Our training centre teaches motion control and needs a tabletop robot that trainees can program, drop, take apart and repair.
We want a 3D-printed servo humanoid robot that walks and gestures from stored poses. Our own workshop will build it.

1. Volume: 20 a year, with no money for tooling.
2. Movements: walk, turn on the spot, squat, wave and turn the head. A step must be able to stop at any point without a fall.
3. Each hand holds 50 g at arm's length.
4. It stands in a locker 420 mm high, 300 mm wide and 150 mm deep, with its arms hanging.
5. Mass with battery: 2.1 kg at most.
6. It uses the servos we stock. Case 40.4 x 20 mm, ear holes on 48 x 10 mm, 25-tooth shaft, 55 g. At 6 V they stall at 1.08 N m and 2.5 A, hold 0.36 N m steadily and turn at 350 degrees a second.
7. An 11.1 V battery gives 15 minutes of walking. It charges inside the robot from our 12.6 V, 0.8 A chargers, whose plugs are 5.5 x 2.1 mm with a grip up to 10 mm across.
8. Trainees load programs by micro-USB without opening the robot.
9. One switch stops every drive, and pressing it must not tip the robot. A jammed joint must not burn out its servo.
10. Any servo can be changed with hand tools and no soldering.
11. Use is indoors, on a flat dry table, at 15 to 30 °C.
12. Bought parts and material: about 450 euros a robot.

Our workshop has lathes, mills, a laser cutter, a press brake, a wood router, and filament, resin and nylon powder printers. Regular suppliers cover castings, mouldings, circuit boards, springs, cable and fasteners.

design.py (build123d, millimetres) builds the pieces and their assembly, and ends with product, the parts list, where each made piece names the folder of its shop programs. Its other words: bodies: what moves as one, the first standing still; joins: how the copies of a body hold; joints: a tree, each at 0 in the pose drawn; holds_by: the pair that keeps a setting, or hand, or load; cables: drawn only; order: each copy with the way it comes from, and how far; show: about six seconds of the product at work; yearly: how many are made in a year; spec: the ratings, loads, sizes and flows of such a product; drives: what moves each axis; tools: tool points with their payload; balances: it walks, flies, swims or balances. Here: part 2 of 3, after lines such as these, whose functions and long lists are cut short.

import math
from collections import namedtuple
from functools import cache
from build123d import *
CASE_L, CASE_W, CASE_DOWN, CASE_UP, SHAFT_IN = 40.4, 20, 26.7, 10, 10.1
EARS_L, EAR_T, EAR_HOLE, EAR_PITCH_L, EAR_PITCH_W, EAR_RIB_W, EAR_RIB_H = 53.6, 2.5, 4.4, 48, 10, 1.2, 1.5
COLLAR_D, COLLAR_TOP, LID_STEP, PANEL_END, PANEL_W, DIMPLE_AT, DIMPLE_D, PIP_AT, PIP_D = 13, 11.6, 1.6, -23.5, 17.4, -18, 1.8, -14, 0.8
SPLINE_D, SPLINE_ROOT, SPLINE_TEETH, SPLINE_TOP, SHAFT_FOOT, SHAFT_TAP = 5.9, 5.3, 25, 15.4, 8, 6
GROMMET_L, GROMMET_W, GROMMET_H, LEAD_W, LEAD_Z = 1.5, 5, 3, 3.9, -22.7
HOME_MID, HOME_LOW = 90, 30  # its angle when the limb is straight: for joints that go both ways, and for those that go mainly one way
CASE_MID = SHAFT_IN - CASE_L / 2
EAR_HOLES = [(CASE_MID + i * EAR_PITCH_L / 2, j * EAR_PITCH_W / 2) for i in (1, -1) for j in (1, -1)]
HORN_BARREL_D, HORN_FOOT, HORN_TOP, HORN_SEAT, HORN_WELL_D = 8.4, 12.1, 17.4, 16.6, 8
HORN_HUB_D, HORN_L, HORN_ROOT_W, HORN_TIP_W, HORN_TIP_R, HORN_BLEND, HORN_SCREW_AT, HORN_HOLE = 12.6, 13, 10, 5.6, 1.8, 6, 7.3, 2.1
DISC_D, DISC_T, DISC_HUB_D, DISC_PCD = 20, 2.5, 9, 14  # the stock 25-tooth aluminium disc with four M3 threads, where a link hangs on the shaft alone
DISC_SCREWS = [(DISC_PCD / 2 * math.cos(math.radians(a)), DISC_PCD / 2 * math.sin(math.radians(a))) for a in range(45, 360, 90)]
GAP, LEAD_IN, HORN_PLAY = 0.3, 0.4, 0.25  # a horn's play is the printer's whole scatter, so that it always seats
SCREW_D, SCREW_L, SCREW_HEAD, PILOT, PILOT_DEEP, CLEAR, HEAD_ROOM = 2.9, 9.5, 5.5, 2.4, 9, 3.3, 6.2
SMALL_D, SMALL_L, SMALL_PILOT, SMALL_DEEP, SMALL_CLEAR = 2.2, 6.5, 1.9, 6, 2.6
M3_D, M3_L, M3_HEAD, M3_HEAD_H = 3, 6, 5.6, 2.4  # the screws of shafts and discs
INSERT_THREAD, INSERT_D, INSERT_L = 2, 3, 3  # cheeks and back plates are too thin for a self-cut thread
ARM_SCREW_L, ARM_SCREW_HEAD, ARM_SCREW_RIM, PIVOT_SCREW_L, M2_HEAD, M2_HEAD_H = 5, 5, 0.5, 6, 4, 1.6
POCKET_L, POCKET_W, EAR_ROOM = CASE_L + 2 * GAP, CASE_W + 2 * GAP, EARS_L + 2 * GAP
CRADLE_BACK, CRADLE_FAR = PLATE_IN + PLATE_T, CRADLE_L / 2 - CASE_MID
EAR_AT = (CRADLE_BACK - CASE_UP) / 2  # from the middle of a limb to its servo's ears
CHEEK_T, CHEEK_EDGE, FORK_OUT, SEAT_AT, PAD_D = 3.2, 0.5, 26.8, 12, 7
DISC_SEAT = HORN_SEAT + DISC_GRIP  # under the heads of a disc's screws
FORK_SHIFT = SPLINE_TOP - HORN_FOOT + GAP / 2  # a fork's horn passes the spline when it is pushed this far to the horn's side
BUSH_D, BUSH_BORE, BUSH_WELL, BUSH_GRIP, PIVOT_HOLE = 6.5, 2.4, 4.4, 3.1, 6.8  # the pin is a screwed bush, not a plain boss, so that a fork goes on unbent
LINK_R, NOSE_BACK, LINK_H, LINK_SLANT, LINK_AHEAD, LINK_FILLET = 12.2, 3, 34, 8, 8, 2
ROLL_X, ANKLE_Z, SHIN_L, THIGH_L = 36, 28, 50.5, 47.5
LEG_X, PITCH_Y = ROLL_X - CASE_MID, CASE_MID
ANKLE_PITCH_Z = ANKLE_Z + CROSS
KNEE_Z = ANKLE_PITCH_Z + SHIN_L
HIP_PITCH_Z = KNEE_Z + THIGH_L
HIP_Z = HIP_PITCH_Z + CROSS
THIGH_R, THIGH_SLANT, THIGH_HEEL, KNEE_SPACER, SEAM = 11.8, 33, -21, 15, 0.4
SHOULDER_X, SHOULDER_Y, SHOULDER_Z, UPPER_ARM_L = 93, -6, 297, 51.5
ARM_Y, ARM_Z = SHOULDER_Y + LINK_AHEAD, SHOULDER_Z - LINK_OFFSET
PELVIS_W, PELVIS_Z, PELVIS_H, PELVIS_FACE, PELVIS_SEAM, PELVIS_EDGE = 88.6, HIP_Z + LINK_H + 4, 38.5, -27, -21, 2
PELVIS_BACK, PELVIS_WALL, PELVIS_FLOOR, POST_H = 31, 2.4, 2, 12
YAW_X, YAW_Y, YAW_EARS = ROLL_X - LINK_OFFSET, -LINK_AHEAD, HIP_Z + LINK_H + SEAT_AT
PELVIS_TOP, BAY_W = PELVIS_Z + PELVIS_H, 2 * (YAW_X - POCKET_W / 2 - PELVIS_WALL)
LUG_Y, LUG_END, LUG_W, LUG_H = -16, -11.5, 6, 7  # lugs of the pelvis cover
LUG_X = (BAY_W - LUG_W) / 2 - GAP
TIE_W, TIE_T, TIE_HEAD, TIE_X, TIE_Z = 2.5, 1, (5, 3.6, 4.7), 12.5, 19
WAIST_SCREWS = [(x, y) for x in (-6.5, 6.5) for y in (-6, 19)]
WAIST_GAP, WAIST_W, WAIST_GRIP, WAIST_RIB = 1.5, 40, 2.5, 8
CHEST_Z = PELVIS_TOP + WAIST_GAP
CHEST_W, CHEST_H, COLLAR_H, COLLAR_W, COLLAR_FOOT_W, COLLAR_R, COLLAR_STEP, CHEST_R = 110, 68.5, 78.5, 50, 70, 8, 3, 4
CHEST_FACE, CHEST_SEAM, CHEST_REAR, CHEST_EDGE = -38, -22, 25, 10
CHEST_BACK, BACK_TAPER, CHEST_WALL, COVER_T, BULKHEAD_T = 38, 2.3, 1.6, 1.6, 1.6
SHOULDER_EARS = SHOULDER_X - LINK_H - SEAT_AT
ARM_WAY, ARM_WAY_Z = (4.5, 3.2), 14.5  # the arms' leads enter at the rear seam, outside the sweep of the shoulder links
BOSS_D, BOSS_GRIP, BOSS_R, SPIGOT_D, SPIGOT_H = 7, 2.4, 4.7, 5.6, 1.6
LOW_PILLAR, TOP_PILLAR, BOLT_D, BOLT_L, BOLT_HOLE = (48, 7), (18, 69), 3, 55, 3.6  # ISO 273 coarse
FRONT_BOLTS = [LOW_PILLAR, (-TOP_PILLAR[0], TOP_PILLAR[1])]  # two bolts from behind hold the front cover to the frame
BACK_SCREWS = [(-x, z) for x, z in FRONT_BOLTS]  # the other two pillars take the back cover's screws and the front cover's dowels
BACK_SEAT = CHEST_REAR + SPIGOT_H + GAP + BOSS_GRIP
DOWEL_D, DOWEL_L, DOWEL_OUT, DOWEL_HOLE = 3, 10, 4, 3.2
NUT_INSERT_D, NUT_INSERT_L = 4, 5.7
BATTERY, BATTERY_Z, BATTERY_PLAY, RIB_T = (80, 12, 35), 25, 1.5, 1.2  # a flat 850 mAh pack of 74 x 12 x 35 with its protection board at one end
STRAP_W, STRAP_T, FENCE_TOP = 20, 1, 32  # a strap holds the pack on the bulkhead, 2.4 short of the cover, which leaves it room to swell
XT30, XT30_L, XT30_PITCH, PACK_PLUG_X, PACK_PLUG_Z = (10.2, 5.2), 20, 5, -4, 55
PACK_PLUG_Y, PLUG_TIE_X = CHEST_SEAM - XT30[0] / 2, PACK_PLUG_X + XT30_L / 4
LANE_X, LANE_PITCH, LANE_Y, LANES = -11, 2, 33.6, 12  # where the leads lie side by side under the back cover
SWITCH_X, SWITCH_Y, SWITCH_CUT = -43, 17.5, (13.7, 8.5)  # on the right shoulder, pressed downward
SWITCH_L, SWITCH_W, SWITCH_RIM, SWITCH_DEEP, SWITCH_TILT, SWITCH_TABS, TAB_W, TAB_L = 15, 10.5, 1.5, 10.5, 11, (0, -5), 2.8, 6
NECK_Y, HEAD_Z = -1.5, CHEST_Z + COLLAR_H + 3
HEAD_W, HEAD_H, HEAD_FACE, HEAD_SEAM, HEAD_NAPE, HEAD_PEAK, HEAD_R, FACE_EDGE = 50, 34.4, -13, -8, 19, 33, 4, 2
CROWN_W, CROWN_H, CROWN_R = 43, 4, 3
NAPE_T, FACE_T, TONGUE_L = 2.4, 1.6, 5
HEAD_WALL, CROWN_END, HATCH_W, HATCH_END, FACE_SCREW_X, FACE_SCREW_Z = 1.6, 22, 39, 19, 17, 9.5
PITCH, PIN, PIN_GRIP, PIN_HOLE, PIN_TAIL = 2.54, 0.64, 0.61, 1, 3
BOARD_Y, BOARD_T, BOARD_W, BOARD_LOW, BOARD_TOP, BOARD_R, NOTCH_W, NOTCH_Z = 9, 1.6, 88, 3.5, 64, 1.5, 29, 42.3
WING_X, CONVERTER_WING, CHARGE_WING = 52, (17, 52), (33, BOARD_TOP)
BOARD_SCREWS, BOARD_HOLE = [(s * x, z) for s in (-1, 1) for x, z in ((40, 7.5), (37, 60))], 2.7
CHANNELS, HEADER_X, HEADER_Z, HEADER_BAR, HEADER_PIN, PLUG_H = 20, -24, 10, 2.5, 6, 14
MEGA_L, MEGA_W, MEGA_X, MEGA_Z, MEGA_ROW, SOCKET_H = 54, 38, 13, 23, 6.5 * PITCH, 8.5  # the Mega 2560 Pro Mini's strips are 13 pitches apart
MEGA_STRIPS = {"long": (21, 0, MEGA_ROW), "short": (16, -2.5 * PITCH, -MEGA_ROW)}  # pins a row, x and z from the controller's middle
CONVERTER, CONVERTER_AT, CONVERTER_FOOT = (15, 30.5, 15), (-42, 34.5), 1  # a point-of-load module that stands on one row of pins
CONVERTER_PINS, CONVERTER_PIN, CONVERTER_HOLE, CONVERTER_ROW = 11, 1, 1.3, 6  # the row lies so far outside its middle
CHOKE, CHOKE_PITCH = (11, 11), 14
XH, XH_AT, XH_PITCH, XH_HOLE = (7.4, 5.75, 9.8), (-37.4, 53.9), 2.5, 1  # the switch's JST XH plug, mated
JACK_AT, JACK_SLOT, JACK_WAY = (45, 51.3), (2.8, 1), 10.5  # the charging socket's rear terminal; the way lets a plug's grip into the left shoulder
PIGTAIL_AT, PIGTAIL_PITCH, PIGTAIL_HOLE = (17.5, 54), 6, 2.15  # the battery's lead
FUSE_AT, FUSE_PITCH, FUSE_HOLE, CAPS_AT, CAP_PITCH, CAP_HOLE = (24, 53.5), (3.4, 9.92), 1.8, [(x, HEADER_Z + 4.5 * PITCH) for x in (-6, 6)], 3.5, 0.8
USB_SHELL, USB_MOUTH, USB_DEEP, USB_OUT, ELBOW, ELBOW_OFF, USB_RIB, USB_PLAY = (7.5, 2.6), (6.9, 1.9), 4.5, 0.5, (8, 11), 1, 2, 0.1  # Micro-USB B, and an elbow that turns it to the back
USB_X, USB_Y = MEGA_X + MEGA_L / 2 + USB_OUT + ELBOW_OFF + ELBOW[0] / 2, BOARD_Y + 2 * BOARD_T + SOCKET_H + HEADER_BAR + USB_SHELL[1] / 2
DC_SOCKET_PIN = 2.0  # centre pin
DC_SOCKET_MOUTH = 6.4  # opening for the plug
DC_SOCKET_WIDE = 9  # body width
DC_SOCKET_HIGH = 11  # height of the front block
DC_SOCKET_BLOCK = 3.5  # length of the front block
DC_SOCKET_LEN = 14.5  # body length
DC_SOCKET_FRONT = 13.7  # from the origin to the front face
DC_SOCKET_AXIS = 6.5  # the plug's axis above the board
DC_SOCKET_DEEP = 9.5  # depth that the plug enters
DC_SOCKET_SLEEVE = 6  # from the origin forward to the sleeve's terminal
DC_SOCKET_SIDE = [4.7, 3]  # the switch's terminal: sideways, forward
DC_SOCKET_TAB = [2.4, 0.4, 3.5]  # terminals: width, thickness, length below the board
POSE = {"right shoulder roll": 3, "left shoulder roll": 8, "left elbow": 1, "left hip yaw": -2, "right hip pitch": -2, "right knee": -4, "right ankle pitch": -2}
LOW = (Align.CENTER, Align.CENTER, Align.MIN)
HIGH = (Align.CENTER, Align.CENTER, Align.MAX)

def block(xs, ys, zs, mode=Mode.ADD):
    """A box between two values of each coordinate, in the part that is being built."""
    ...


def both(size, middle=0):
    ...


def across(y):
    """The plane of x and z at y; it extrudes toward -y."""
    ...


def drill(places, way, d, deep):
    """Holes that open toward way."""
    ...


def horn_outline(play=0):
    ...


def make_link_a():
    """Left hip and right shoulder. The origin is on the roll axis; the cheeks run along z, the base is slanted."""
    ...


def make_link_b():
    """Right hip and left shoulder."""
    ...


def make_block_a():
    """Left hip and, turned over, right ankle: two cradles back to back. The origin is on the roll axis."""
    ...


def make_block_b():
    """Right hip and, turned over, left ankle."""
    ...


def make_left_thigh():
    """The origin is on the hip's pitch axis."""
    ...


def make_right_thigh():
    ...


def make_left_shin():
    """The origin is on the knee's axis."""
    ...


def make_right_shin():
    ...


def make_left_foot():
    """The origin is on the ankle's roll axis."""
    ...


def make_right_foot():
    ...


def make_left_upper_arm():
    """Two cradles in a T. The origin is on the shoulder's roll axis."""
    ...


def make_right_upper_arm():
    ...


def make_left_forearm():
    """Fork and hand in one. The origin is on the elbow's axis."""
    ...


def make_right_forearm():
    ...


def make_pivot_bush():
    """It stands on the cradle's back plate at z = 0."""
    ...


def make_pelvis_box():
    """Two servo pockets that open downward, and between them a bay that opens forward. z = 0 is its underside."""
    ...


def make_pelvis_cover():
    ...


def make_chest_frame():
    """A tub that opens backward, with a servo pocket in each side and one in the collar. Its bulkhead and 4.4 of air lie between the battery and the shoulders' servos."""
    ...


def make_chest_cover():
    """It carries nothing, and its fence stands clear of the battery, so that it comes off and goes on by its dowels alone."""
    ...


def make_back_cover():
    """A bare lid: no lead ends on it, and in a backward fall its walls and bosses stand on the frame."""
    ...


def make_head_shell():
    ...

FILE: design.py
def make_face_plate():
    """The blank face, with the crown that shuts the shell's hatch."""
    with BuildPart() as face:
        with BuildSketch(across(HEAD_SEAM)):
            RectangleRounded(HEAD_W, HEAD_H, HEAD_R, align=(Align.CENTER, Align.MIN))
        extrude(amount=HEAD_SEAM - HEAD_FACE)
        fillet(face.faces().sort_by(Axis.Y)[0].edges(), FACE_EDGE)
        with BuildPart() as crown:
            block(both(CROWN_W), (HEAD_FACE, CROWN_END), (HEAD_H - 2 * FACE_EDGE, HEAD_H + CROWN_H))
            fillet(crown.edges().filter_by(Axis.Y).group_by(Axis.Z)[-1], CROWN_R)
            fillet(crown.faces().sort_by(Axis.Y)[0].edges().filter_by(lambda e: e.center().Z > HEAD_H - 2 * FACE_EDGE + 0.1), FACE_EDGE)
            block(both(CROWN_W), (HEAD_SEAM, CROWN_END), (0, HEAD_H), Mode.SUBTRACT)
        block(both(HATCH_W - 2 * GAP), (HEAD_SEAM, HEAD_SEAM + TONGUE_L), (HEAD_H - NAPE_T, HEAD_H))  # locates it in the hatch
        with Locations((0, 0, HORN_SEAT - DISC_T - SEAT_AT - GAP)):  # room for the rim of the neck's disc
            Cylinder(DISC_D / 2 + GAP, DISC_T + 2 * GAP, align=LOW, mode=Mode.SUBTRACT)
        block(both(HEAD_W - 2 * NAPE_T), (HEAD_FACE + FACE_T, HEAD_SEAM), (NAPE_T, HEAD_H - NAPE_T), Mode.SUBTRACT)  # face and crown are hollow
        block(both(HATCH_W - 2 * NAPE_T), (HEAD_FACE + FACE_T, CROWN_END - FACE_T), (HEAD_H - NAPE_T, HEAD_H + CROWN_H - FACE_T), Mode.SUBTRACT)
        inside = HEAD_NAPE - NAPE_T
        with BuildSketch(across(inside)):  # pillars for two screws from behind
            with GridLocations(2 * FACE_SCREW_X, 0, 2, 1):
                with Locations((0, FACE_SCREW_Z)):
                    Circle(BOSS_D / 2)
        extrude(amount=inside - HEAD_FACE - FACE_T)
        drill([(s * FACE_SCREW_X, inside, FACE_SCREW_Z) for s in (-1, 1)], (0, 1, 0), PILOT, PILOT_DEEP)
    return face.part


# ---------------------------------------------------------------- boards; their x is the chest's -x, their y the chest's z
def pins(columns, rows, at=(0, 0)):
    return [(at[0] + (i - (columns - 1) / 2) * PITCH, at[1] + (j - (rows - 1) / 2) * PITCH) for j in range(rows) for i in range(columns)]


HEADER_AT = (-HEADER_X, HEADER_Z + (CHANNELS - 1) * PITCH / 2)
SOCKET_AT = {name: (-MEGA_X - x, MEGA_Z + z) for name, (count, x, z) in MEGA_STRIPS.items()}


def on_board(at):
    return -at[0], at[1]


CONVERTER_PINS_AT = (CONVERTER_ROW - CONVERTER_AT[0], CONVERTER_AT[1])


def make_servo_board():
    with BuildPart() as board:
        with BuildSketch() as outline:
            with Locations((0, BOARD_LOW)):
                Rectangle(BOARD_W, BOARD_TOP - BOARD_LOW, align=(Align.CENTER, Align.MIN))
            for s, (low, top) in ((1, CONVERTER_WING), (-1, CHARGE_WING)):
                with Locations((s * WING_X / 2, (low + top) / 2)):
                    Rectangle(WING_X, top - low)
            with Locations((0, NOTCH_Z)):  # room for the neck's servo
                Rectangle(NOTCH_W, BOARD_TOP, align=(Align.CENTER, Align.MIN), mode=Mode.SUBTRACT)
            fillet(outline.vertices(), BOARD_R)
            with Locations(*BOARD_SCREWS):
                Circle(BOARD_HOLE / 2, mode=Mode.SUBTRACT)
            with Locations(*pins(3, CHANNELS, HEADER_AT), *[p for name, (count, x, z) in MEGA_STRIPS.items() for p in pins(count, 2, SOCKET_AT[name])]):
                Circle(PIN_HOLE / 2, mode=Mode.SUBTRACT)
            with Locations(*pins(1, CONVERTER_PINS, CONVERTER_PINS_AT)):
                Circle(CONVERTER_HOLE / 2, mode=Mode.SUBTRACT)
            with Locations(on_board(XH_AT)), GridLocations(XH_PITCH, 0, 2, 1):
                Circle(XH_HOLE / 2, mode=Mode.SUBTRACT)
            with Locations(Location(on_board(JACK_AT), 180)), Locations((0, 0), (0, -DC_SOCKET_SLEEVE), Location((DC_SOCKET_SIDE[0], -DC_SOCKET_SIDE[1]), 90)):
                SlotOverall(*JACK_SLOT, mode=Mode.SUBTRACT)
            with Locations(on_board(PIGTAIL_AT)), GridLocations(0, PIGTAIL_PITCH, 1, 2):
                Circle(PIGTAIL_HOLE / 2, mode=Mode.SUBTRACT)
            with Locations(on_board(FUSE_AT)), GridLocations(*FUSE_PITCH, 2, 2):  # holder of a mini blade fuse
                Circle(FUSE_HOLE / 2, mode=Mode.SUBTRACT)
            with Locations(*map(on_board, CAPS_AT)), GridLocations(CAP_PITCH, 0, 2, 1):
                Circle(CAP_HOLE / 2, mode=Mode.SUBTRACT)
        extrude(amount=BOARD_T)
    return board.part


# ---------------------------------------------------------------- bought parts
def spline(play=0):
    turn = math.pi / SPLINE_TEETH
    radii = [(SPLINE_ROOT if k % 2 else SPLINE_D) / 2 + play for k in range(2 * SPLINE_TEETH)]
    with BuildSketch() as teeth:
        Polygon(*[(r * math.cos(k * turn), r * math.sin(k * turn)) for k, r in enumerate(radii)], align=None)
    return teeth.sketch


def make_servo_case():
    lid = CASE_UP - LID_STEP
    with BuildPart() as case:
        block(both(CASE_L, CASE_MID), both(CASE_W), (-CASE_DOWN, lid))
        chamfer(case.edges().filter_by(Axis.Z), 0.6)
        for z in (-4.5, 5.5 - CASE_DOWN):  # seams between lid, middle and floor
            with BuildSketch(Plane.XY.offset(z)):
                with Locations((CASE_MID, 0)):
                    Rectangle(CASE_L, CASE_W)
                    Rectangle(CASE_L - 0.6, CASE_W - 0.6, mode=Mode.SUBTRACT)
            extrude(amount=0.25, mode=Mode.SUBTRACT)
        with BuildSketch():
            with Locations((CASE_MID, 0)):
                RectangleRounded(EARS_L, CASE_W - 1.2, 1.5)
            with Locations(*EAR_HOLES):
                Circle(EAR_HOLE / 2, mode=Mode.SUBTRACT)
        extrude(amount=EAR_T)
        block(both(EAR_PITCH_L + 2, CASE_MID), both(EAR_RIB_W), (EAR_T, EAR_T + EAR_RIB_H))  # ribs on the ears
        with BuildSketch(Plane.XY.offset(lid)):  # raised panel over the gears
            Circle(PANEL_W / 2)
            Rectangle(-PANEL_END, PANEL_W, align=(Align.MAX, Align.CENTER))
        extrude(amount=LID_STEP)
        with Locations((PANEL_END + 4, 0, lid)):
            Cylinder(7, LID_STEP / 2, align=LOW)
        with Locations((DIMPLE_AT, 0, CASE_UP)):
            Hole(DIMPLE_D / 2, LID_STEP / 2)
        with Locations((PIP_AT, 0, CASE_UP)):
            Hole(PIP_D / 2, LID_STEP / 4)
        with Locations((0, 0, CASE_UP)):
            Cylinder(COLLAR_D / 2, COLLAR_TOP - CASE_UP, align=LOW)
        with Locations((0, 0, COLLAR_TOP)):
            Hole(SPLINE_D / 2 + 0.05, COLLAR_TOP - SHAFT_FOOT)
        block((SHAFT_IN, SHAFT_IN + GROMMET_L), both(GROMMET_W), both(GROMMET_H, LEAD_Z))
    return case.part


def make_servo_shaft():
    with BuildPart() as shaft:
        with Locations((0, 0, SHAFT_FOOT)):
            Cylinder(SPLINE_D / 2, HORN_FOOT - SHAFT_FOOT, align=LOW)
        extrude(Plane.XY.offset(HORN_FOOT) * spline(-0.02), amount=SPLINE_TOP - HORN_FOOT)
        with Locations((0, 0, SPLINE_TOP)):
            Hole(M3_D / 2, SHAFT_TAP)
    return shaft.part


def splined_barrel(d, plate):
    """A horn's barrel, from its foot to its plate, with the spline and the hole for the shaft's screw; in the part that is being built."""
    with Locations((0, 0, HORN_FOOT)):
        barrel = Cylinder(d / 2, plate - HORN_FOOT, align=LOW)
    chamfer(barrel.edges().sort_by(Axis.Z)[0], LEAD_IN)
    extrude(Plane.XY.offset(HORN_FOOT) * spline(), amount=SPLINE_TOP - HORN_FOOT, mode=Mode.SUBTRACT)
    with Locations((0, 0, HORN_TOP)):
        CounterBoreHole(M3_D / 2 + 0.1, HORN_WELL_D / 2, HORN_TOP - HORN_SEAT)


def make_horn():
    with BuildPart() as horn:
        extrude(Plane.XY.offset(SPLINE_TOP) * horn_outline(), amount=HORN_TOP - SPLINE_TOP)
        splined_barrel(HORN_BARREL_D, SPLINE_TOP)
        with Locations((HORN_SCREW_AT, 0, HORN_TOP)):
            Hole(HORN_HOLE / 2)
    return horn.part


def make_disc_horn():
    with BuildPart() as disc:
        with Locations((0, 0, HORN_SEAT)):
            Cylinder(DISC_D / 2, DISC_T, align=HIGH)
            with Locations(*DISC_SCREWS):
                Hole(M3_D / 2)
        splined_barrel(DISC_HUB_D, HORN_SEAT - DISC_T)
    return disc.part


def pan_screw(d, length, head, high, pointed):
    """A pan head with a cross recess; the origin is under the head."""
    tip, taper = (0.1 * d, 0.8 * d) if pointed else (0.38 * d, 0.12 * d)
    with BuildPart() as screw:
        with BuildSketch(Plane.XZ):
            Polygon((0, -length), (tip, -length), (d / 2, taper - length), (d / 2, 0), (head / 2, 0), (head / 2, 0.55 * high), (0.42 * head, 0.85 * high), (0.3 * head, high), (0, high), align=None)
        revolve(axis=Axis.Z)
        with Locations((0, 0, high)):
            Box(0.5 * head, 0.13 * head, 0.55 * high, align=HIGH, mode=Mode.SUBTRACT)
            Box(0.13 * head, 0.5 * head, 0.55 * high, align=HIGH, mode=Mode.SUBTRACT)
    return screw.part


def make_shaft_screw():
    return pan_screw(M3_D, M3_L, M3_HEAD, M3_HEAD_H, False)


def make_horn_screw():
    """A pan head on a washer of its own."""
    with BuildPart() as screw:
        Cylinder(ARM_SCREW_HEAD / 2, ARM_SCREW_RIM, align=LOW)
        with Locations((0, 0, ARM_SCREW_RIM)):
            add(pan_screw(INSERT_THREAD, ARM_SCREW_L + ARM_SCREW_RIM, M2_HEAD, M2_HEAD_H, False))
    return screw.part


def make_body_screw():
    return pan_screw(SCREW_D, SCREW_L, SCREW_HEAD, 2.4, True)


def make_small_screw():
    return pan_screw(SMALL_D, SMALL_L, 4.2, 1.8, True)


def make_pivot_screw():
    return pan_screw(INSERT_THREAD, PIVOT_SCREW_L, M2_HEAD, M2_HEAD_H, False)


def make_chest_bolt():
    with BuildPart() as bolt:
        Cylinder(BOLT_D / 2, BOLT_L, align=HIGH)
        Cylinder(SCREW_HEAD / 2, BOLT_D, align=LOW)
        chamfer(bolt.edges().sort_by(Axis.Z)[0], GAP)
        with BuildSketch(Plane.XY.offset(BOLT_D)):
            RegularPolygon(1.25, 6, major_radius=False)
        extrude(amount=-1.6, mode=Mode.SUBTRACT)
    return bolt.part


def make_dowel():
    with BuildPart() as dowel:
        Cylinder(DOWEL_D / 2, DOWEL_L, align=LOW)
        chamfer(dowel.edges().filter_by(GeomType.CIRCLE), GAP)
    return dowel.part


def brass_insert(thread, d, length):
    with BuildPart() as insert:
        Cylinder(d / 2, length, align=HIGH)
        Hole(thread / 2)
    return insert.part


def make_cover_insert():
    return brass_insert(BOLT_D, NUT_INSERT_D, NUT_INSERT_L)


def make_small_insert():
    return brass_insert(INSERT_THREAD, INSERT_D, INSERT_L)


def make_servo_header():
    """z = 0 is the board's top."""
    with BuildPart() as header:
        Box(3 * PITCH, CHANNELS * PITCH, HEADER_BAR, align=LOW)
        with Locations(*[(x, y, -PIN_TAIL) for x, y in pins(3, CHANNELS)]):
            Box(PIN, PIN, PIN_TAIL + HEADER_BAR + HEADER_PIN, align=LOW)
    return header.part


def make_servo_plug():
    with BuildPart() as plug:
        Box(3 * PITCH, 2.4, PLUG_H, align=LOW)
        chamfer(plug.edges().filter_by(Axis.Z).group_by(Axis.Y)[-1], 0.6)  # the side that faces up
        with Locations(*pins(3, 1)):
            Box(PIN_GRIP, PIN, HEADER_PIN + 0.5, align=LOW, mode=Mode.SUBTRACT)
    return plug.part


def socket(count):
    with BuildPart() as strip:
        Box(count * PITCH, 5, SOCKET_H, align=LOW)
        with Locations(*pins(count, 2)):
            Box(PIN, PIN, PIN_TAIL, align=HIGH)
            with Locations((0, 0, SOCKET_H)):
                Box(PIN_GRIP, PIN, HEADER_PIN + 0.5, align=HIGH, mode=Mode.SUBTRACT)
    return strip.part


def make_long_socket():
    return socket(MEGA_STRIPS["long"][0])


def make_short_socket():
    return socket(MEGA_STRIPS["short"][0])


def make_controller():
    """z = 0 is the top of its sockets; the USB socket is at -x."""
    top = HEADER_BAR + BOARD_T
    with BuildPart() as module:
        block(both(MEGA_L), both(MEGA_W), (HEADER_BAR, top))
        for count, x, z in MEGA_STRIPS.values():
            block(both(count * PITCH, -x), both(5, z), (0, HEADER_BAR))
            with Locations(*pins(count, 2, (-x, z))):
                Box(PIN, PIN, HEADER_PIN, align=HIGH)
        with Locations(Location((8, 0, top), (0, 0, 45))):
            Box(14, 14, 1.2, align=LOW)  # processor
        mouth = -MEGA_L / 2 - USB_OUT
        block((mouth, mouth + USB_DEEP + 1), both(USB_SHELL[0]), (top, top + USB_SHELL[1]))  # Micro-USB B socket
        block((mouth, mouth + USB_DEEP), both(USB_MOUTH[0]), both(USB_MOUTH[1], top + USB_SHELL[1] / 2), Mode.SUBTRACT)
        block((-17, -7), (-4, 0), (top, top + 1.6))  # USB bridge
        block((-20, -13.5), (6, 9.5), (top, top + 1.8))  # regulator
        block((-21, -15), (-11, -7.5), (top, top + 2.5))  # reset button
    return module.part


def make_usb_elbow():
    """The origin is where its two axes meet; its plug points to -x, its socket to +y."""
    back, mouth = CHEST_BACK - COVER_T - USB_Y, CHEST_BACK - USB_Y
    with BuildPart() as elbow:
        block(both(ELBOW[0]), (-ELBOW[0] / 2, back), both(ELBOW[1]))
        fillet(elbow.edges().filter_by(Axis.Y), 1)
        block((0, -ELBOW[0] / 2 - ELBOW_OFF - USB_DEEP), both(USB_MOUTH[1] + PIN - PIN_GRIP), both(USB_MOUTH[0]))
        block(both(USB_SHELL[1]), (back, mouth), both(USB_SHELL[0]))
        block(both(USB_MOUTH[1]), (mouth - USB_DEEP, mouth), both(USB_MOUTH[0]), Mode.SUBTRACT)
    return elbow.part


def make_switch_plug():
    """The board's socket with its plug in it; z = 0 is the board's top."""
    with BuildPart() as pair:
        Box(*XH, align=LOW)
        chamfer(pair.edges().filter_by(Axis.Z).group_by(Axis.Y)[-1], XH[1] / 4)  # its keyed side
        with GridLocations(XH_PITCH, 0, 2, 1):
            Cylinder(XH_HOLE / 2 - 0.1, PIN_TAIL, align=HIGH)
    return pair.part


def make_dc_socket_body():
    back = DC_SOCKET_LEN - DC_SOCKET_FRONT
    with BuildPart() as body:
        with Locations((0, DC_SOCKET_BLOCK / 2 - DC_SOCKET_FRONT, DC_SOCKET_HIGH / 2)):
            Box(DC_SOCKET_WIDE, DC_SOCKET_BLOCK, DC_SOCKET_HIGH)
        with Locations((0, back, DC_SOCKET_AXIS / 2)):
            Box(DC_SOCKET_WIDE, DC_SOCKET_LEN - 1, DC_SOCKET_AXIS, align=(Align.CENTER, Align.MAX, Align.CENTER))
        with Locations(Location((0, back, DC_SOCKET_AXIS), (90, 0, 0))):
            Cylinder(0.9 * (DC_SOCKET_HIGH - DC_SOCKET_AXIS), DC_SOCKET_LEN - 1, align=(Align.CENTER, Align.CENTER, Align.MIN))  # round back
        with Locations(Location((0, -DC_SOCKET_FRONT, DC_SOCKET_AXIS), (90, 0, 0))):
            Cylinder(DC_SOCKET_MOUTH / 2, DC_SOCKET_DEEP, align=(Align.CENTER, Align.CENTER, Align.MAX), mode=Mode.SUBTRACT)
        side, ahead = DC_SOCKET_SIDE
        with Locations((side, -ahead, 0)):
            Box(2 * DC_SOCKET_TAB[1], DC_SOCKET_TAB[0], 2 * DC_SOCKET_TAB[2], mode=Mode.SUBTRACT)  # room for the switch's terminal
    return body.part


def make_dc_socket_metal():
    wide, thick, long = DC_SOCKET_TAB
    side, ahead = DC_SOCKET_SIDE
    with BuildPart() as metal:
        with Locations(Location((0, DC_SOCKET_DEEP - DC_SOCKET_FRONT, DC_SOCKET_AXIS), (90, 0, 0))):
            Cylinder(DC_SOCKET_PIN / 2, DC_SOCKET_DEEP - 1, align=(Align.CENTER, Align.CENTER, Align.MIN))
            fillet(metal.edges().group_by(Axis.Y)[0], 0.3 * DC_SOCKET_PIN)
        with Locations((0, 0, -long / 2), (0, -DC_SOCKET_SLEEVE, -long / 2)):
            Box(wide, thick, long)
        with Locations((side, -ahead, 0)):
            Box(thick, wide, 2 * long)
    return metal.part


def make_battery_plug():
    """A mated XT30 pair between two leads, along x."""
    with BuildPart() as plug:
        Box(XT30_L, *XT30)
        chamfer(plug.edges().filter_by(Axis.X).group_by(Axis.Y)[0], 1.4)
    return plug.part


def make_battery_strap():
    """Drawn shut round the pack and the bulkhead; y = 0 is the pack's front."""
    depth = BATTERY[1] + BULKHEAD_T
    with BuildPart() as strap:
        with BuildSketch(Plane.YZ):
            with Locations((depth / 2, 0)):
                RectangleRounded(depth + 2 * STRAP_T, BATTERY[2] + 2 * STRAP_T, STRAP_T)
                Rectangle(depth, BATTERY[2], mode=Mode.SUBTRACT)
        extrude(amount=STRAP_W / 2, both=True)
    return strap.part


def drawn_tie(length, depth):
    """A tie drawn shut round a rectangle that starts at y = 0, with its head on the far side."""
    with BuildPart() as tie:
        with BuildSketch(Plane.XY.offset(-TIE_W / 2)):
            with Locations((0, depth / 2)):
                RectangleRounded(length + 2 * TIE_T, depth + 2 * TIE_T, TIE_T)
                Rectangle(length, depth, mode=Mode.SUBTRACT)
        extrude(amount=TIE_W)
        with Locations(((length + TIE_T) / 2, depth)):
            Box(*TIE_HEAD, align=(Align.MAX, Align.MIN, Align.CENTER))
            with Locations((-TIE_HEAD[0] / 2, TIE_T)):  # the pawl's well
                Box(TIE_HEAD[0] - 2 * TIE_T, TIE_HEAD[1], TIE_W, align=(Align.CENTER, Align.MIN, Align.CENTER), mode=Mode.SUBTRACT)
    return tie.part


def make_cable_tie():
    """Round the legs' leads and the pelvis's back wall; y = 0 is that wall's inside."""
    return drawn_tie(2 * TIE_X - TIE_T, LANE_Y + 2 - (PELVIS_BACK - PELVIS_FLOOR))


def make_lead_tie():
    """Round an arm's two leads inside the chest; it can't pass their notch, and so takes their pull."""
    return drawn_tie(ARM_WAY[1] - GAP, LEAD_W)


def make_plug_tie():
    """Round the board's half of the battery's plug and the bulkhead, so that no pull reaches the solder; y = 0 is the plug's front."""
    return drawn_tie(XT30[1], BULKHEAD_T + XT30[0])


def make_battery():
    with BuildPart() as pack:
        Box(*BATTERY)
        fillet(pack.edges().filter_by(Axis.X), 2)
    return pack.part


def make_converter():
    """An upright card with two chokes on one side; z = 0 is the board's top."""
    wide, long, high = CONVERTER
    card = both(BOARD_T, CONVERTER_ROW - CONVERTER_PIN)
    with BuildPart() as converter:
        block(card, both(long), (CONVERTER_FOOT, high))
        block((card[1], wide / 2), both(CONVERTER_PINS * PITCH), (0, HEADER_BAR))  # pin strip
        block((card[1], wide / 2 - GAP), both(long - 2 * PITCH), (2 * HEADER_BAR, high - PITCH))  # transistors
        with Locations((card[0], 0, high - CONVERTER_FOOT)), GridLocations(0, CHOKE_PITCH, 1, 2):
            Box(card[0] + wide / 2, *CHOKE, align=(Align.MAX, Align.CENTER, Align.MAX))
        with Locations(*pins(1, CONVERTER_PINS, (CONVERTER_ROW, 0))):
            Cylinder(CONVERTER_PIN / 2, PIN_TAIL, align=HIGH)
    return converter.part


def make_switch_housing():
    """z = 0 is the panel's face."""
    with BuildPart() as housing:
        Box(SWITCH_L, SWITCH_W, SWITCH_RIM, align=LOW)
        fillet(housing.edges().filter_by(Axis.Z), 1)
        Box(SWITCH_CUT[0] - 0.5, SWITCH_CUT[1] - 0.3, SWITCH_DEEP, align=HIGH)
        with BuildSketch(Plane.XZ):  # snap wedges
            end = SWITCH_CUT[0] / 2 - 0.3
            Polygon((end, -CHEST_WALL + 0.1), (end + 0.75, -CHEST_WALL - 0.1), (end, -7), align=None)
            mirror(about=Plane.YZ)
        extrude(amount=1.9, both=True)
        block(both(SWITCH_CUT[0] - 2.5), both(SWITCH_CUT[1] - 1.7), (-4, SWITCH_RIM), Mode.SUBTRACT)
        with Locations(Location((0, 0, SWITCH_RIM / 2), (90, 0, 0))):
            Cylinder(0.65, SWITCH_CUT[1] - 0.8, mode=Mode.SUBTRACT)
        with Locations(*[(x, 0, -SWITCH_DEEP) for x in SWITCH_TABS]):
            Box(0.8, TAB_W, TAB_L, align=HIGH)
    return housing.part


def make_switch_rocker():
    """Switched on."""
    r, slope, top = SWITCH_CUT[0] / 2 - 1.4, math.tan(math.radians(SWITCH_TILT)), SWITCH_RIM / 2 + 0.3
    with BuildPart() as rocker:
        with BuildSketch(Location((0, 0, SWITCH_RIM / 2), (0, SWITCH_TILT, 0)) * Plane.XZ.location):
            Circle(r)
            Polygon((0, top), (-r, top + r * slope), (-r, -2), (r, -2), (r, top + r * slope), align=None, mode=Mode.INTERSECT)
        extrude(amount=SWITCH_CUT[1] / 2 - 1, both=True)
        with Locations(Location((0, 0, SWITCH_RIM / 2), (90, 0, 0))):
            Cylinder(0.6, SWITCH_CUT[1] - 0.9)
    return rocker.part

# ---------------------------------------------------------------- axes, in the order of the controller's channels
# Places are those of the straight pose. at, lead, out: the servo's origin, x and z; arm: the way its horn points;
# holder: the body that holds the case; forked: the link has a second cheek on a pivot bush.
Joint = namedtuple("Joint", "name on moves holder at lead out arm axis range forked")
SIDES = {"right": -1, "left": 1}


def joint(side, name, on, moves, holder, at, lead, out, arm, axis, travel, forked=True):
    """The left side's joint, or its mirror image."""
    s = SIDES[side]
    body = lambda b: b if b == "trunk" else f"{side} {b}"
    flip = lambda v: Vector(s * v[0], v[1], v[2])
    return Joint(f"{side} {name}", body(on), body(moves), body(holder), flip(at), flip(lead), flip(out), flip(arm), flip(axis) * s, travel, forked)


def leaning(degrees):
    return math.sin(math.radians(degrees)), math.cos(math.radians(degrees))


OUTWARD, INWARD, FORWARD, BACKWARD, UP, DOWN = (1, 0, 0), (-1, 0, 0), (0, -1, 0), (0, 1, 0), (0, 0, 1), (0, 0, -1)
(LINK_SIN, LINK_COS), (THIGH_SIN, THIGH_COS) = leaning(LINK_SLANT), leaning(THIGH_SLANT)
JOINTS = [
    *[j for side in SIDES for j in (
        joint(side, "ankle roll", "ankle", "foot", "ankle", (ROLL_X, -EAR_AT, ANKLE_Z), INWARD, FORWARD, DOWN, FORWARD, (-20, 20)),
        joint(side, "ankle pitch", "shin", "ankle", "ankle", (LEG_X + EAR_AT, PITCH_Y, ANKLE_PITCH_Z), FORWARD, OUTWARD, UP, INWARD, (-10, 80)),
        joint(side, "knee", "thigh", "shin", "thigh", (LEG_X + EAR_AT, PITCH_Y, KNEE_Z), BACKWARD, OUTWARD, DOWN, OUTWARD, (-8, 95)),
        joint(side, "hip pitch", "hip", "thigh", "hip", (LEG_X + EAR_AT, PITCH_Y, HIP_PITCH_Z), FORWARD, OUTWARD, (0, -THIGH_SIN, -THIGH_COS), INWARD, (-10, 45)),
        joint(side, "hip roll", "hip link", "hip", "hip", (ROLL_X, -EAR_AT, HIP_Z), INWARD, FORWARD, (-LINK_SIN, 0, LINK_COS), FORWARD, (-22, 30)),
        joint(side, "hip yaw", "trunk", "hip link", "trunk", (YAW_X, YAW_Y, YAW_EARS), FORWARD, DOWN, BACKWARD, UP, (-45, 45), False))],
    *[j for side in SIDES for j in (
        joint(side, "shoulder pitch", "trunk", "shoulder link", "trunk", (SHOULDER_EARS, SHOULDER_Y, SHOULDER_Z), UP, OUTWARD, BACKWARD, INWARD, (-30, 150), False),
        joint(side, "shoulder roll", "shoulder link", "upper arm", "upper arm", (SHOULDER_X, ARM_Y - EAR_AT, ARM_Z), UP, FORWARD, (-LINK_COS, 0, LINK_SIN), FORWARD, (-5, 135)),
        joint(side, "elbow", "upper arm", "forearm", "upper arm", (SHOULDER_X, ARM_Y - EAR_AT, ARM_Z - UPPER_ARM_L), INWARD, FORWARD, DOWN, BACKWARD, (-30, 120)))],
    Joint("neck", "trunk", "head", "trunk", Vector(0, NECK_Y, HEAD_Z - SEAT_AT), *map(Vector, (FORWARD, UP, BACKWARD, UP)), (-90, 90), False),
]
FORKED, OVERHUNG, KNEES = [j for j in JOINTS if j.forked], [j for j in JOINTS if not j.forked], [j for j in JOINTS if "knee" in j.name]


@cache
def posed(body):
    if body == "trunk":
        return Location()
    j = next(j for j in JOINTS if j.moves == body)
    return posed(j.on) * Pos(j.at) * Location((0, 0, 0), j.axis, POSE.get(j.name, 0)) * Pos(-j.at)


def driven(j):
    """The body that holds the horn."""
    return j.on if j.holder == j.moves else j.moves


def case_at(j):
    return posed(j.holder) * Plane(origin=j.at, x_dir=j.lead, z_dir=j.out).location


def horn_at(j):
    return posed(driven(j)) * Plane(origin=j.at, x_dir=j.arm, z_dir=j.out).location


def pivot_at(j):
    """On the outside of the cradle's back plate, with z away from it."""
    return case_at(j) * Location((0, 0, -CRADLE_BACK), (180, 0, 0))


CHEST, PELVIS, HEAD = Pos(0, 0, CHEST_Z), Pos(0, 0, PELVIS_Z), posed("head") * Pos(0, NECK_Y, HEAD_Z)
BOARD = CHEST * Plane(origin=(0, BOARD_Y, 0), x_dir=(-1, 0, 0), z_dir=(0, 1, 0)).location
JACK = BOARD * Location((*on_board(JACK_AT), BOARD_T), (0, 0, 180))
REARWARD = Rot(-90, 0, 0)
LEAD_TIE_X, LEAD_Y = CHEST_W / 2 - CHEST_WALL - TIE_HEAD[2] / 2, CHEST_REAR - ARM_WAY[0] / 2


if __name__ == "__main__":
    link_a, link_b, block_a, block_b, bush = make_link_a(), make_link_b(), make_block_a(), make_block_b(), make_pivot_bush()
    case, shaft, horn, plug, insert = make_servo_case(), make_servo_shaft(), make_horn(), make_servo_plug(), make_small_insert()
    shaft_screw, horn_screw, body_screw, small_screw, pivot_screw = make_shaft_screw(), make_horn_screw(), make_body_screw(), make_small_screw(), make_pivot_screw()
    disc, bolt, cover_insert, dowel, lead_tie = make_disc_horn(), make_chest_bolt(), make_cover_insert(), make_dowel(), make_lead_tie()
    assembly = Compound(children=[
        CHEST * make_chest_frame(),  # Chest frame-1
        CHEST * make_chest_cover(),  # Chest cover-1
        CHEST * make_back_cover(),  # Back cover-1
        PELVIS * make_pelvis_box(),  # Pelvis box-1
        PELVIS * make_pelvis_cover(),  # Pelvis cover-1
        HEAD * make_head_shell(),  # Head shell-1
        HEAD * make_face_plate(),  # Face plate-1
        posed("left hip link") * Location((ROLL_X, 0, HIP_Z), (0, -LINK_SLANT, 0)) * link_a,  # Link A-1
        posed("right shoulder link") * Location((-SHOULDER_X, ARM_Y, ARM_Z), (0, 90 - LINK_SLANT, 0)) * link_a,  # Link A-2
        posed("right hip link") * Location((-ROLL_X, 0, HIP_Z), (0, LINK_SLANT, 0)) * link_b,  # Link B-1
        posed("left shoulder link") * Location((SHOULDER_X, ARM_Y, ARM_Z), (0, LINK_SLANT - 90, 0)) * link_b,  # Link B-2
        posed("left hip") * Pos(ROLL_X, 0, HIP_Z) * block_a,  # Block A-1
        posed("right ankle") * Location((-ROLL_X, 0, ANKLE_Z), (0, 180, 0)) * block_a,  # Block A-2
        posed("right hip") * Pos(-ROLL_X, 0, HIP_Z) * block_b,  # Block B-1
        posed("left ankle") * Location((ROLL_X, 0, ANKLE_Z), (0, 180, 0)) * block_b,  # Block B-2
        posed("left thigh") * Pos(LEG_X, PITCH_Y, HIP_PITCH_Z) * make_left_thigh(),  # Left thigh-1
        posed("right thigh") * Pos(-LEG_X, PITCH_Y, HIP_PITCH_Z) * make_right_thigh(),  # Right thigh-1
        posed("left shin") * Pos(LEG_X, PITCH_Y, KNEE_Z) * make_left_shin(),  # Left shin-1
        posed("right shin") * Pos(-LEG_X, PITCH_Y, KNEE_Z) * make_right_shin(),  # Right shin-1
        posed("left foot") * Pos(ROLL_X, 0, ANKLE_Z) * make_left_foot(),  # Left foot-1
        posed("right foot") * Pos(-ROLL_X, 0, ANKLE_Z) * make_right_foot(),  # Right foot-1
        posed("left upper arm") * Pos(SHOULDER_X, ARM_Y, ARM_Z) * make_left_upper_arm(),  # Left upper arm-1
        posed("right upper arm") * Pos(-SHOULDER_X, ARM_Y, ARM_Z) * make_right_upper_arm(),  # Right upper arm-1
        posed("left forearm") * Pos(SHOULDER_X, ARM_Y, ARM_Z - UPPER_ARM_L) * make_left_forearm(),  # Left forearm-1
        posed("right forearm") * Pos(-SHOULDER_X, ARM_Y, ARM_Z - UPPER_ARM_L) * make_right_forearm(),  # Right forearm-1
        *[case_at(j) * case for j in JOINTS],  # Servo case
        *[horn_at(j) * shaft for j in JOINTS],  # Servo shaft
        *[horn_at(j) * horn for j in FORKED],  # Horn
        *[horn_at(j) * disc for j in OVERHUNG],  # Disc horn
        *[horn_at(j) * Pos(0, 0, HORN_SEAT) * shaft_screw for j in JOINTS],  # Shaft screw
        *[horn_at(j) * Pos(HORN_SCREW_AT, 0, SPLINE_TOP) * insert for j in FORKED],  # Horn insert
        *[horn_at(j) * Pos(HORN_SCREW_AT, 0, HORN_TOP) * horn_screw for j in FORKED],  # Horn screw
        *[horn_at(j) * Pos(x, y, DISC_SEAT) * shaft_screw for j in OVERHUNG for x, y in DISC_SCREWS],  # Disc screw
        *[case_at(j) * Pos(x, y, EAR_T) * body_screw for j in JOINTS for x, y in EAR_HOLES],  # Ear screw
        *[pivot_at(j) * insert for j in FORKED],  # Pivot insert
        *[pivot_at(j) * bush for j in FORKED if j not in KNEES],  # Pivot bush
        *[pivot_at(j) * bush for j in KNEES],  # Knee bush
        *[pivot_at(j) * Pos(0, 0, BUSH_GRIP) * pivot_screw for j in FORKED],  # Pivot screw
        *[Pos(x, y, PELVIS_TOP + WAIST_GRIP) * body_screw for x, y in WAIST_SCREWS],  # Body screw
        *[CHEST * Pos(x, CHEST_SEAM, z) * REARWARD * cover_insert for x, z in FRONT_BOLTS],  # Cover insert
        *[CHEST * Pos(x, CHEST_REAR, z) * REARWARD * bolt for x, z in FRONT_BOLTS],  # Chest bolt
        *[CHEST * Pos(x, CHEST_SEAM - DOWEL_OUT, z) * REARWARD * dowel for x, z in BACK_SCREWS],  # Dowel
        *[HEAD * Pos(s * FACE_SCREW_X, HEAD_NAPE, FACE_SCREW_Z) * REARWARD * body_screw for s in (-1, 1)],  # Body screw
        *[CHEST * Pos(x, BACK_SEAT, z) * REARWARD * body_screw for x, z in BACK_SCREWS],  # Body screw
        *[BOARD * Pos(x, z, BOARD_T) * small_screw for x, z in BOARD_SCREWS],  # Small screw
        *[PELVIS * Location((s * LUG_X, LUG_Y, 0), (180, 0, 0)) * small_screw for s in (-1, 1)],  # Small screw
        BOARD * make_servo_board(),  # Servo board-1
        BOARD * Pos(*HEADER_AT, BOARD_T) * make_servo_header(),  # Servo header-1
        *[BOARD * Pos(-HEADER_X, HEADER_Z + k * PITCH, BOARD_T + HEADER_BAR) * plug for k in range(len(JOINTS))],  # Servo plug
        BOARD * Pos(*SOCKET_AT["long"], BOARD_T) * make_long_socket(),  # Long socket-1
        BOARD * Pos(*SOCKET_AT["short"], BOARD_T) * make_short_socket(),  # Short socket-1
        BOARD * Pos(-MEGA_X, MEGA_Z, BOARD_T + SOCKET_H) * make_controller(),  # Controller-1
        CHEST * Pos(USB_X, USB_Y, MEGA_Z) * make_usb_elbow(),  # USB elbow-1
        BOARD * Pos(*on_board(CONVERTER_AT), BOARD_T) * make_converter(),  # Converter-1
        JACK * make_dc_socket_body(),  # Charge socket-1
        JACK * make_dc_socket_metal(),  # Charge contacts-1
        BOARD * Pos(*on_board(XH_AT), BOARD_T) * make_switch_plug(),  # Switch plug-1
        CHEST * Pos(0, CHEST_SEAM - BATTERY[1] / 2, BATTERY_Z) * make_battery(),  # Battery-1
        CHEST * Pos(0, CHEST_SEAM - BATTERY[1], BATTERY_Z) * make_battery_strap(),  # Battery strap-1
        CHEST * Pos(PACK_PLUG_X, PACK_PLUG_Y, PACK_PLUG_Z) * make_battery_plug(),  # Battery plug-1
        CHEST * Plane(origin=(PLUG_TIE_X, CHEST_SEAM - XT30[0], PACK_PLUG_Z), x_dir=DOWN, z_dir=OUTWARD).location * make_plug_tie(),  # Plug tie-1
        PELVIS * Pos(0, PELVIS_BACK - PELVIS_FLOOR, TIE_Z) * make_cable_tie(),  # Cable tie-1
        *[CHEST * Plane(origin=(s * LEAD_TIE_X, LEAD_Y + LEAD_W / 2, ARM_WAY_Z), x_dir=DOWN, z_dir=OUTWARD).location * Rot(0, 0, 180) * lead_tie for s in (-1, 1)],  # Lead tie
        CHEST * Pos(SWITCH_X, SWITCH_Y, CHEST_H) * make_switch_housing(),  # Switch housing-1
        CHEST * Pos(SWITCH_X, SWITCH_Y, CHEST_H) * make_switch_rocker(),  # Switch rocker-1
    ])

# ---------------------------------------------------------------- product
BLUE, BLACK = "#0a66c2 plastic", "#1b1b1d plastic"
PRINTS = {
    "Chest frame": BLACK, "Chest cover": BLUE, "Back cover": BLACK, "Pelvis box": BLACK, "Pelvis cover": BLUE, "Head shell": BLUE, "Face plate": BLACK,
    "Link A": BLACK, "Link B": BLACK, "Block A": BLUE, "Block B": BLUE, "Pivot bush": BLUE,
    **{f"{side} {name}": colour for side in ("Left", "Right") for name, colour in (("thigh", BLUE), ("shin", BLACK), ("foot", BLACK), ("upper arm", BLUE), ("forearm", BLACK))},
}
SERVO = "hobby servo standard 55 g, metal gears, 6 V, 1.08 N m, 2.5 A stalled"
SWITCH = "rectangular rocker switch 15 x 10.5, cut-out 13.5 x 8.5, 1-pole, 3 A"
DC_SOCKET = "DC barrel socket 5.5 x 2.1, for boards, 24 V 2.5 A"
PIECES = {
    **{name: {"folder": name.lower().replace(" ", "_"), "material": "ABS", "finish": colour} for name, colour in PRINTS.items()},
    "Knee bush": {"folder": "pivot_bush", "material": "ABS", "finish": BLACK},
    "Servo board": {"folder": "servo_board", "material": "FR4", "finish": "green plastic"},
    "Servo case": {"bought": SERVO, "material": "pa6, glass-filled", "finish": "#2a2a2c plastic", "grams": 53.8},
    "Servo shaft": {"bought": SERVO, "material": "brass", "finish": "brass", "grams": 1.2,
                    "threads": [{"male": False, "d": 3, "pitch": 0.5, "from": [0, 0, SPLINE_TOP], "to": [0, 0, SPLINE_TOP - SHAFT_TAP]}]},
    "Horn": {"bought": "single-arm horn for a 25-tooth spline, 13 long, with a hole of 2.1 at 7.3", "material": "PA6", "finish": "#111112 plastic", "grams": 0.5},
    "Disc horn": {"bought": "round metal horn for a 25-tooth spline, 20 across, four M3 threads on a circle of 14, black anodised", "material": "aluminium 6061", "finish": "#111112 paint", "grams": 2.1,
                  "threads": [{"male": False, "d": M3_D, "pitch": 0.5, "from": [x, y, HORN_SEAT], "to": [x, y, HORN_SEAT - DISC_T]} for x, y in DISC_SCREWS]},
    "Shaft screw": {"bought": "ISO7045 M3x6", "finish": "blackened steel"},  # shaft, disc, horn and pivot screws have a locking patch, which the names leave out
    "Disc screw": {"bought": "ISO7045 M3x6", "finish": "blackened steel"},
    "Horn screw": {"bought": "pan washer-head screw M2 x 5, cross recess, head 5", "material": "steel", "finish": "zinc steel", "grams": 0.3,  # it keeps the horn in its bed, which carries the torque
                   "threads": [{"male": True, "d": INSERT_THREAD, "pitch": 0.4, "from": [0, 0, 0], "to": [0, 0, -ARM_SCREW_L]}]},
    "Horn insert": {"bought": "INSERT M2x3", "finish": "brass"},
    "Chest bolt": {"bought": "ISO4762 M3x55", "finish": "blackened steel"},
    "Dowel": {"bought": "ISO2338 3x10"},
    "Cover insert": {"bought": "INSERT M3x5.7", "finish": "brass"},
    "Ear screw": {"bought": "TAPPING 2.9x9.5", "finish": "blackened steel"},
    "Body screw": {"bought": "TAPPING 2.9x9.5", "finish": "blackened steel"},
    "Small screw": {"bought": "TAPPING 2.2x6.5", "finish": "blackened steel"},
    "Pivot insert": {"bought": "INSERT M2x3", "finish": "brass"},
    "Pivot screw": {"bought": "ISO7045 M2x6", "finish": "blackened steel"},
    "Servo header": {"bought": "pin header 3x20, 2.54 mm pitch, straight, 3 A a pin", "material": "brass", "finish": "black plastic", "grams": 3.6},
    "Servo plug": {"bought": "three-way plug, plus in the middle, 2.54 mm pitch, 3 A", "material": "PA6", "finish": "black plastic", "grams": 0.4},
    "Long socket": {"bought": "pin header, female 2x21, 2.54 mm pitch, 8.5 mm high", "material": "phosphor bronze", "finish": "black plastic", "grams": 1.8},
    "Short socket": {"bought": "pin header, female 2x16, 2.54 mm pitch, 8.5 mm high", "material": "phosphor bronze", "finish": "black plastic", "grams": 1.4},
    "Controller": {"bought": "Mega 2560 Pro Mini controller module, 5 V 0.4 W, 16 MHz, 38 x 54", "material": "FR4", "finish": "#14203c plastic", "grams": 14},
    "USB elbow": {"bought": "Micro-USB B adapter, plug to socket, right-angled, 5 V", "material": "PVC", "finish": "black plastic", "grams": 2.5},
    "Charge socket": {"bought": DC_SOCKET, "material": "pbt", "finish": "black plastic", "grams": 1.23},
    "Charge contacts": {"bought": DC_SOCKET, "material": "brass, nickel-plated", "finish": "nickel", "grams": 0.42},
    "Switch plug": {"bought": "JST XH connector pair, two-way, 2.5 mm pitch, 3 A", "material": "pa66", "finish": "white plastic", "grams": 0.4},
    "Battery plug": {"bought": "XT30 connector pair for leads, 15 A, 30 A peak", "material": "brass", "finish": "yellow plastic", "grams": 2},
    "Battery strap": {"bought": "hook-and-loop strap 20 x 130, 1 thick", "material": "nylon fabric", "finish": "black rubber", "grams": 1.3, "flexible": True},
    "Plug tie": {"bought": "cable tie 2.5 x 60, nylon, 80 N", "material": "pa66", "finish": "black plastic", "grams": 0.2, "flexible": True},
    "Cable tie": {"bought": "cable tie 2.5 x 100, nylon, 80 N", "material": "pa66", "finish": "black plastic", "grams": 0.3, "flexible": True},
    "Lead tie": {"bought": "cable tie 2.5 x 60, nylon, 80 N", "material": "pa66", "finish": "black plastic", "grams": 0.2, "flexible": True},
    "Battery": {"bought": "lithium polymer battery pack 3S 11.1 V 0.85 Ah 45C with 30 A protection board, balancer and thermistor", "material": "lithium polymer", "finish": "#3a3f48 plastic", "grams": 80},
    "Converter": {"bought": "step-down converter module for boards (SIP), 7 to 13.8 V in, 6 V 30 A out, 50 A peak, 94 % efficient, with current limit and thermal shutdown", "material": "FR4", "finish": "#3a3f48 plastic", "grams": 15},
    "Switch housing": {"bought": SWITCH, "material": "pa66", "finish": "black plastic", "grams": 1.4},
    "Switch rocker": {"bought": SWITCH, "material": "pa66", "finish": "black plastic", "grams": 0.5},
}
LINKS = {
    "trunk": "Chest frame-1", "head": "Head shell-1",
    "left hip link": "Link A-1", "right shoulder link": "Link A-2", "right hip link": "Link B-1", "left shoulder link": "Link B-2",
    "left hip": "Block A-1", "right ankle": "Block A-2", "right hip": "Block B-1", "left ankle": "Block B-2",
    **{f"{side} {name}": f"{side.title()} {name}-1" for side in SIDES for name in ("thigh", "shin", "foot", "upper arm", "forearm")},
}
NAMED = {j.name: j for j in JOINTS}


def of(piece, j):
    """The copy of a piece that belongs to a joint."""
    users = FORKED if piece.startswith(("Horn", "Pivot")) else OVERHUNG if piece == "Disc horn" else JOINTS
    if piece == "Pivot bush":
        piece, users = ("Knee bush", KNEES) if j in KNEES else (piece, [k for k in FORKED if k not in KNEES])
    return f"{piece}-{users.index(j) + 1}"


def copies(piece, first, last):
    return [f"{piece}-{k}" for k in range(first, last + 1)]


def four(piece, k):
    return copies(piece, 4 * k + 1, 4 * k + 4)


def ear_screws(j):
    return four("Ear screw", JOINTS.index(j))


def horn_set(j):
    """A joint's horn with what holds it to its link, in the order of fitting."""
    return [[of(piece, j)] for piece in ("Horn insert", "Horn", "Horn screw")] if j.forked else [[of("Disc horn", j)], four("Disc screw", OVERHUNG.index(j))]


def spot(body, point):
    return [round(v, 3) for v in (posed(body) * Pos(point)).position]


def heading(body, way):
    return [round(v, 5) for v in (posed(body) * Pos(way)).position - posed(body).position]


BODIES = {body: [link] for body, link in LINKS.items()}
BODIES["head"] += ["Face plate-1", *copies("Body screw", 5, 6)]
for j in JOINTS:
    BODIES[j.holder] += [of("Servo case", j), *ear_screws(j), *[of(p, j) for p in ("Pivot insert", "Pivot bush", "Pivot screw") if j.forked]]
    BODIES[driven(j)] += [of("Servo shaft", j), of("Shaft screw", j), *[part for parts in horn_set(j) for part in parts]]

BODIES["rocker"] = ["Switch rocker-1"]
PLUGS = copies("Servo plug", 1, len(JOINTS))
SOLDERED = ["Servo header-1", "Long socket-1", "Short socket-1", "Converter-1", "Charge contacts-1", "Switch plug-1"]
JOINS = [
    *[[of("Pivot insert", j), LINKS[j.holder], "press"] for j in FORKED],  # all inserts are knurled and melted in, not pressed cold
    *[[of("Horn insert", j), LINKS[driven(j)], "press"] for j in FORKED],
    *[[insert, "Chest cover-1", "press"] for insert in copies("Cover insert", 1, len(FRONT_BOLTS))],
    *[[dowel, "Chest frame-1", "glue"] for dowel in copies("Dowel", 1, len(BACK_SCREWS))],
    *[[of("Horn", j), LINKS[driven(j)], "glue"] for j in FORKED],  # bedded in epoxy; the flanks bear 15 MPa at the servo's stall torque
    *[[part, "Servo board-1", "solder"] for part in SOLDERED],
    *[["Controller-1", strip, "press"] for strip in ("Long socket-1", "Short socket-1")],  # controller and plugs are held by spring contacts and pull off by hand
    *[[plug, "Servo header-1", "press"] for plug in PLUGS],
    ["USB elbow-1", "Controller-1", "press"],
    ["Switch housing-1", "Chest frame-1", "snap"],
    *[["Battery strap-1", part, "tie"] for part in ("Battery-1", "Chest frame-1")],
    *[["Plug tie-1", part, "tie"] for part in ("Battery plug-1", "Chest frame-1")],
    ["Cable tie-1", "Pelvis box-1", "tie"],
]


# ---------------------------------------------------------------- order of assembly
def put(parts, way, travel, body="trunk"):
    return {"put": [parts] if isinstance(parts, str) else parts, "from": heading(body, way), "travel": travel}


def moved(parts, body, *moves):
    return {"put": parts, "path": [heading(body, m) for m in moves]}


def ready(body, *more):
    """A link gets its horns while it is bare: an arm from outside, in epoxy that cures before the link goes on; a disc from the servo's side."""
    horns = [put(parts, -j.out if parts[0].startswith("Disc horn") else j.out, 7, j.holder) for j in JOINTS if driven(j) == body for parts in horn_set(j)]
    return {"group": body, "steps": [{"put": [LINKS[body]]}, *horns, *more]}


def mount(j, *moves):
    """A servo goes into its cradle or pocket; moves lead from its place outward."""
    insert = [put(of("Pivot insert", j), -j.out, 8, j.holder)] if j.forked else []
    return [*insert, moved([of("Servo case", j), of("Servo shaft", j)], j.holder, *moves), put(ear_screws(j), j.out, 25, j.holder)]


def fasten(j, step):
    """The step that brings the horn onto the shaft, then the shaft's screw, and bush and screw on the other side. The shaft is zeroed first; the controller's
    offsets take out what the spline's teeth leave, which is under 2 degrees with a disc's four positions. An arm takes the tooth that errs toward the middle of the travel."""
    home = HOME_MID if j.name.endswith(("ankle roll", "hip roll", "hip yaw", "neck")) else HOME_LOW
    zeroed = {"note": f"a servo tester holds the shaft at {home} of its 180 degrees, counted as the joint counts, and the limb is held straight"}
    return [step | zeroed, put(of("Shaft screw", j), j.out, 12, j.holder), *[put(of(p, j), -j.out, 12, j.holder) for p in ("Pivot bush", "Pivot screw") if j.forked]]


def fork(j, group, way):
    """A fork slides over its servo, or a servo into its fork, and is then pushed onto the shaft."""
    shift = j.out * (FORK_SHIFT if group == driven(j) else -FORK_SHIFT)
    return fasten(j, moved([f"@{group}"], j.holder, shift, Vector(way) * 60))


def overhung(j):
    return fasten(j, put(f"@{j.moves}", j.out, 15))


def leg_groups(side):
    ankle_roll, ankle_pitch, knee, hip_pitch, hip_roll = (NAMED[f"{side} {n}"] for n in ("ankle roll", "ankle pitch", "knee", "hip pitch", "hip roll"))
    up, down = Vector(UP) * 30, Vector(DOWN) * 30
    return [
        ready(f"{side} foot"), ready(f"{side} shin"),
        ready(f"{side} thigh", *mount(knee, Vector(UP) * POCKET_W, Vector(BACKWARD) * 60)),
        ready(f"{side} hip", *mount(hip_roll, up), *mount(hip_pitch, down)),
        {"group": f"{side} leg", "steps": [
            {"put": [LINKS[ankle_roll.holder]]}, *mount(ankle_roll, down), *mount(ankle_pitch, up),
            *fork(ankle_roll, f"{side} foot", DOWN), *fork(ankle_pitch, f"{side} shin", UP), *fork(knee, f"{side} thigh", UP), *fork(hip_pitch, f"{side} hip", UP)]},
    ]


def arm_groups(side):
    roll, elbow = NAMED[f"{side} shoulder roll"], NAMED[f"{side} elbow"]
    return [ready(f"{side} forearm"), {"group": f"{side} arm", "steps": [
        {"put": [LINKS[roll.holder]]}, *mount(roll, (-30 * SIDES[side], 0, 0)), *mount(elbow, Vector(DOWN) * 30), *fork(elbow, f"{side} forearm", DOWN)]}]


YAWS, SHOULDERS = ([NAMED[f"{side} {name}"] for side in SIDES] for name in ("hip yaw", "shoulder pitch"))
ORDER = [
    *[group for side in SIDES for group in (*leg_groups(side), *arm_groups(side))],
    *[ready(j.moves) for j in OVERHUNG],
    {"group": "pelvis", "steps": [
        {"put": ["Pelvis box-1"]}, *[step for j in YAWS for step in mount(j, j.out * 45)],
        put("Pelvis cover-1", FORWARD, 20), put(copies("Small screw", 5, 6), DOWN, 12)]},
    {"group": "front", "steps": [{"put": ["Chest cover-1"]}, put(copies("Cover insert", 1, 2), BACKWARD, 10)]},
    {"group": "board", "steps": [{"put": ["Servo board-1"]}, put([*SOLDERED, "Charge socket-1"], BACKWARD, 10)]},  # with the battery's lead; nothing is soldered after this
    {"group": "controller", "steps": [{"put": ["Controller-1"]}, put("USB elbow-1", OUTWARD, 10)]},
    {"put": ["Chest frame-1"]}, put(copies("Dowel", 1, 2), FORWARD, 12), put("@pelvis", DOWN, 20), put(copies("Body screw", 1, 4), UP, 95),
    *[step for j in (*SHOULDERS, NAMED["neck"]) for step in mount(j, j.out * 45)],
    put("Battery-1", FORWARD, 20), {"put": ["Battery strap-1"], "in_place": "tied", "note": "the plug's tie is threaded through the bulkhead now too, and left open"},
    put("@board", BACKWARD, 35) | {"note": "its battery lead, still free at the end, is fed through the bulkhead's window"},
    put(copies("Small screw", 1, 4), BACKWARD, 25), put("@controller", BACKWARD, 25),
    put(["Switch housing-1", "Switch rocker-1"], UP, 20),  # its lead is on it, and the plug passes the cut-out
    *[step for j in (*YAWS, *SHOULDERS, NAMED["neck"]) for step in overhung(j)],
    put("Face plate-1", FORWARD, 35), put(copies("Body screw", 5, 6), BACKWARD, 15),
    *[step for side in SIDES for step in fork(NAMED[f"{side} hip roll"], f"{side} leg", DOWN)],
    *[step for side, s in SIDES.items() for step in fork(NAMED[f"{side} shoulder roll"], f"{side} arm", (s, 0, 0))],
    *[put(plug, BACKWARD, 20) for plug in PLUGS],  # from the bottom up, each against the one before; each came with its servo, on the lead
    {"put": ["Cable tie-1", *copies("Lead tie", 1, 2)], "in_place": "tied"},
    put("Back cover-1", BACKWARD, 25), put(copies("Body screw", 7, 8), BACKWARD, 25),
    put("Battery plug-1", FORWARD, 15) | {"note": "mated by hand in front of the open bay, with the switch off"}, {"put": ["Plug tie-1"], "in_place": "tied"},
    put("@front", FORWARD, 20), put(copies("Chest bolt", 1, 2), BACKWARD, 70),
]
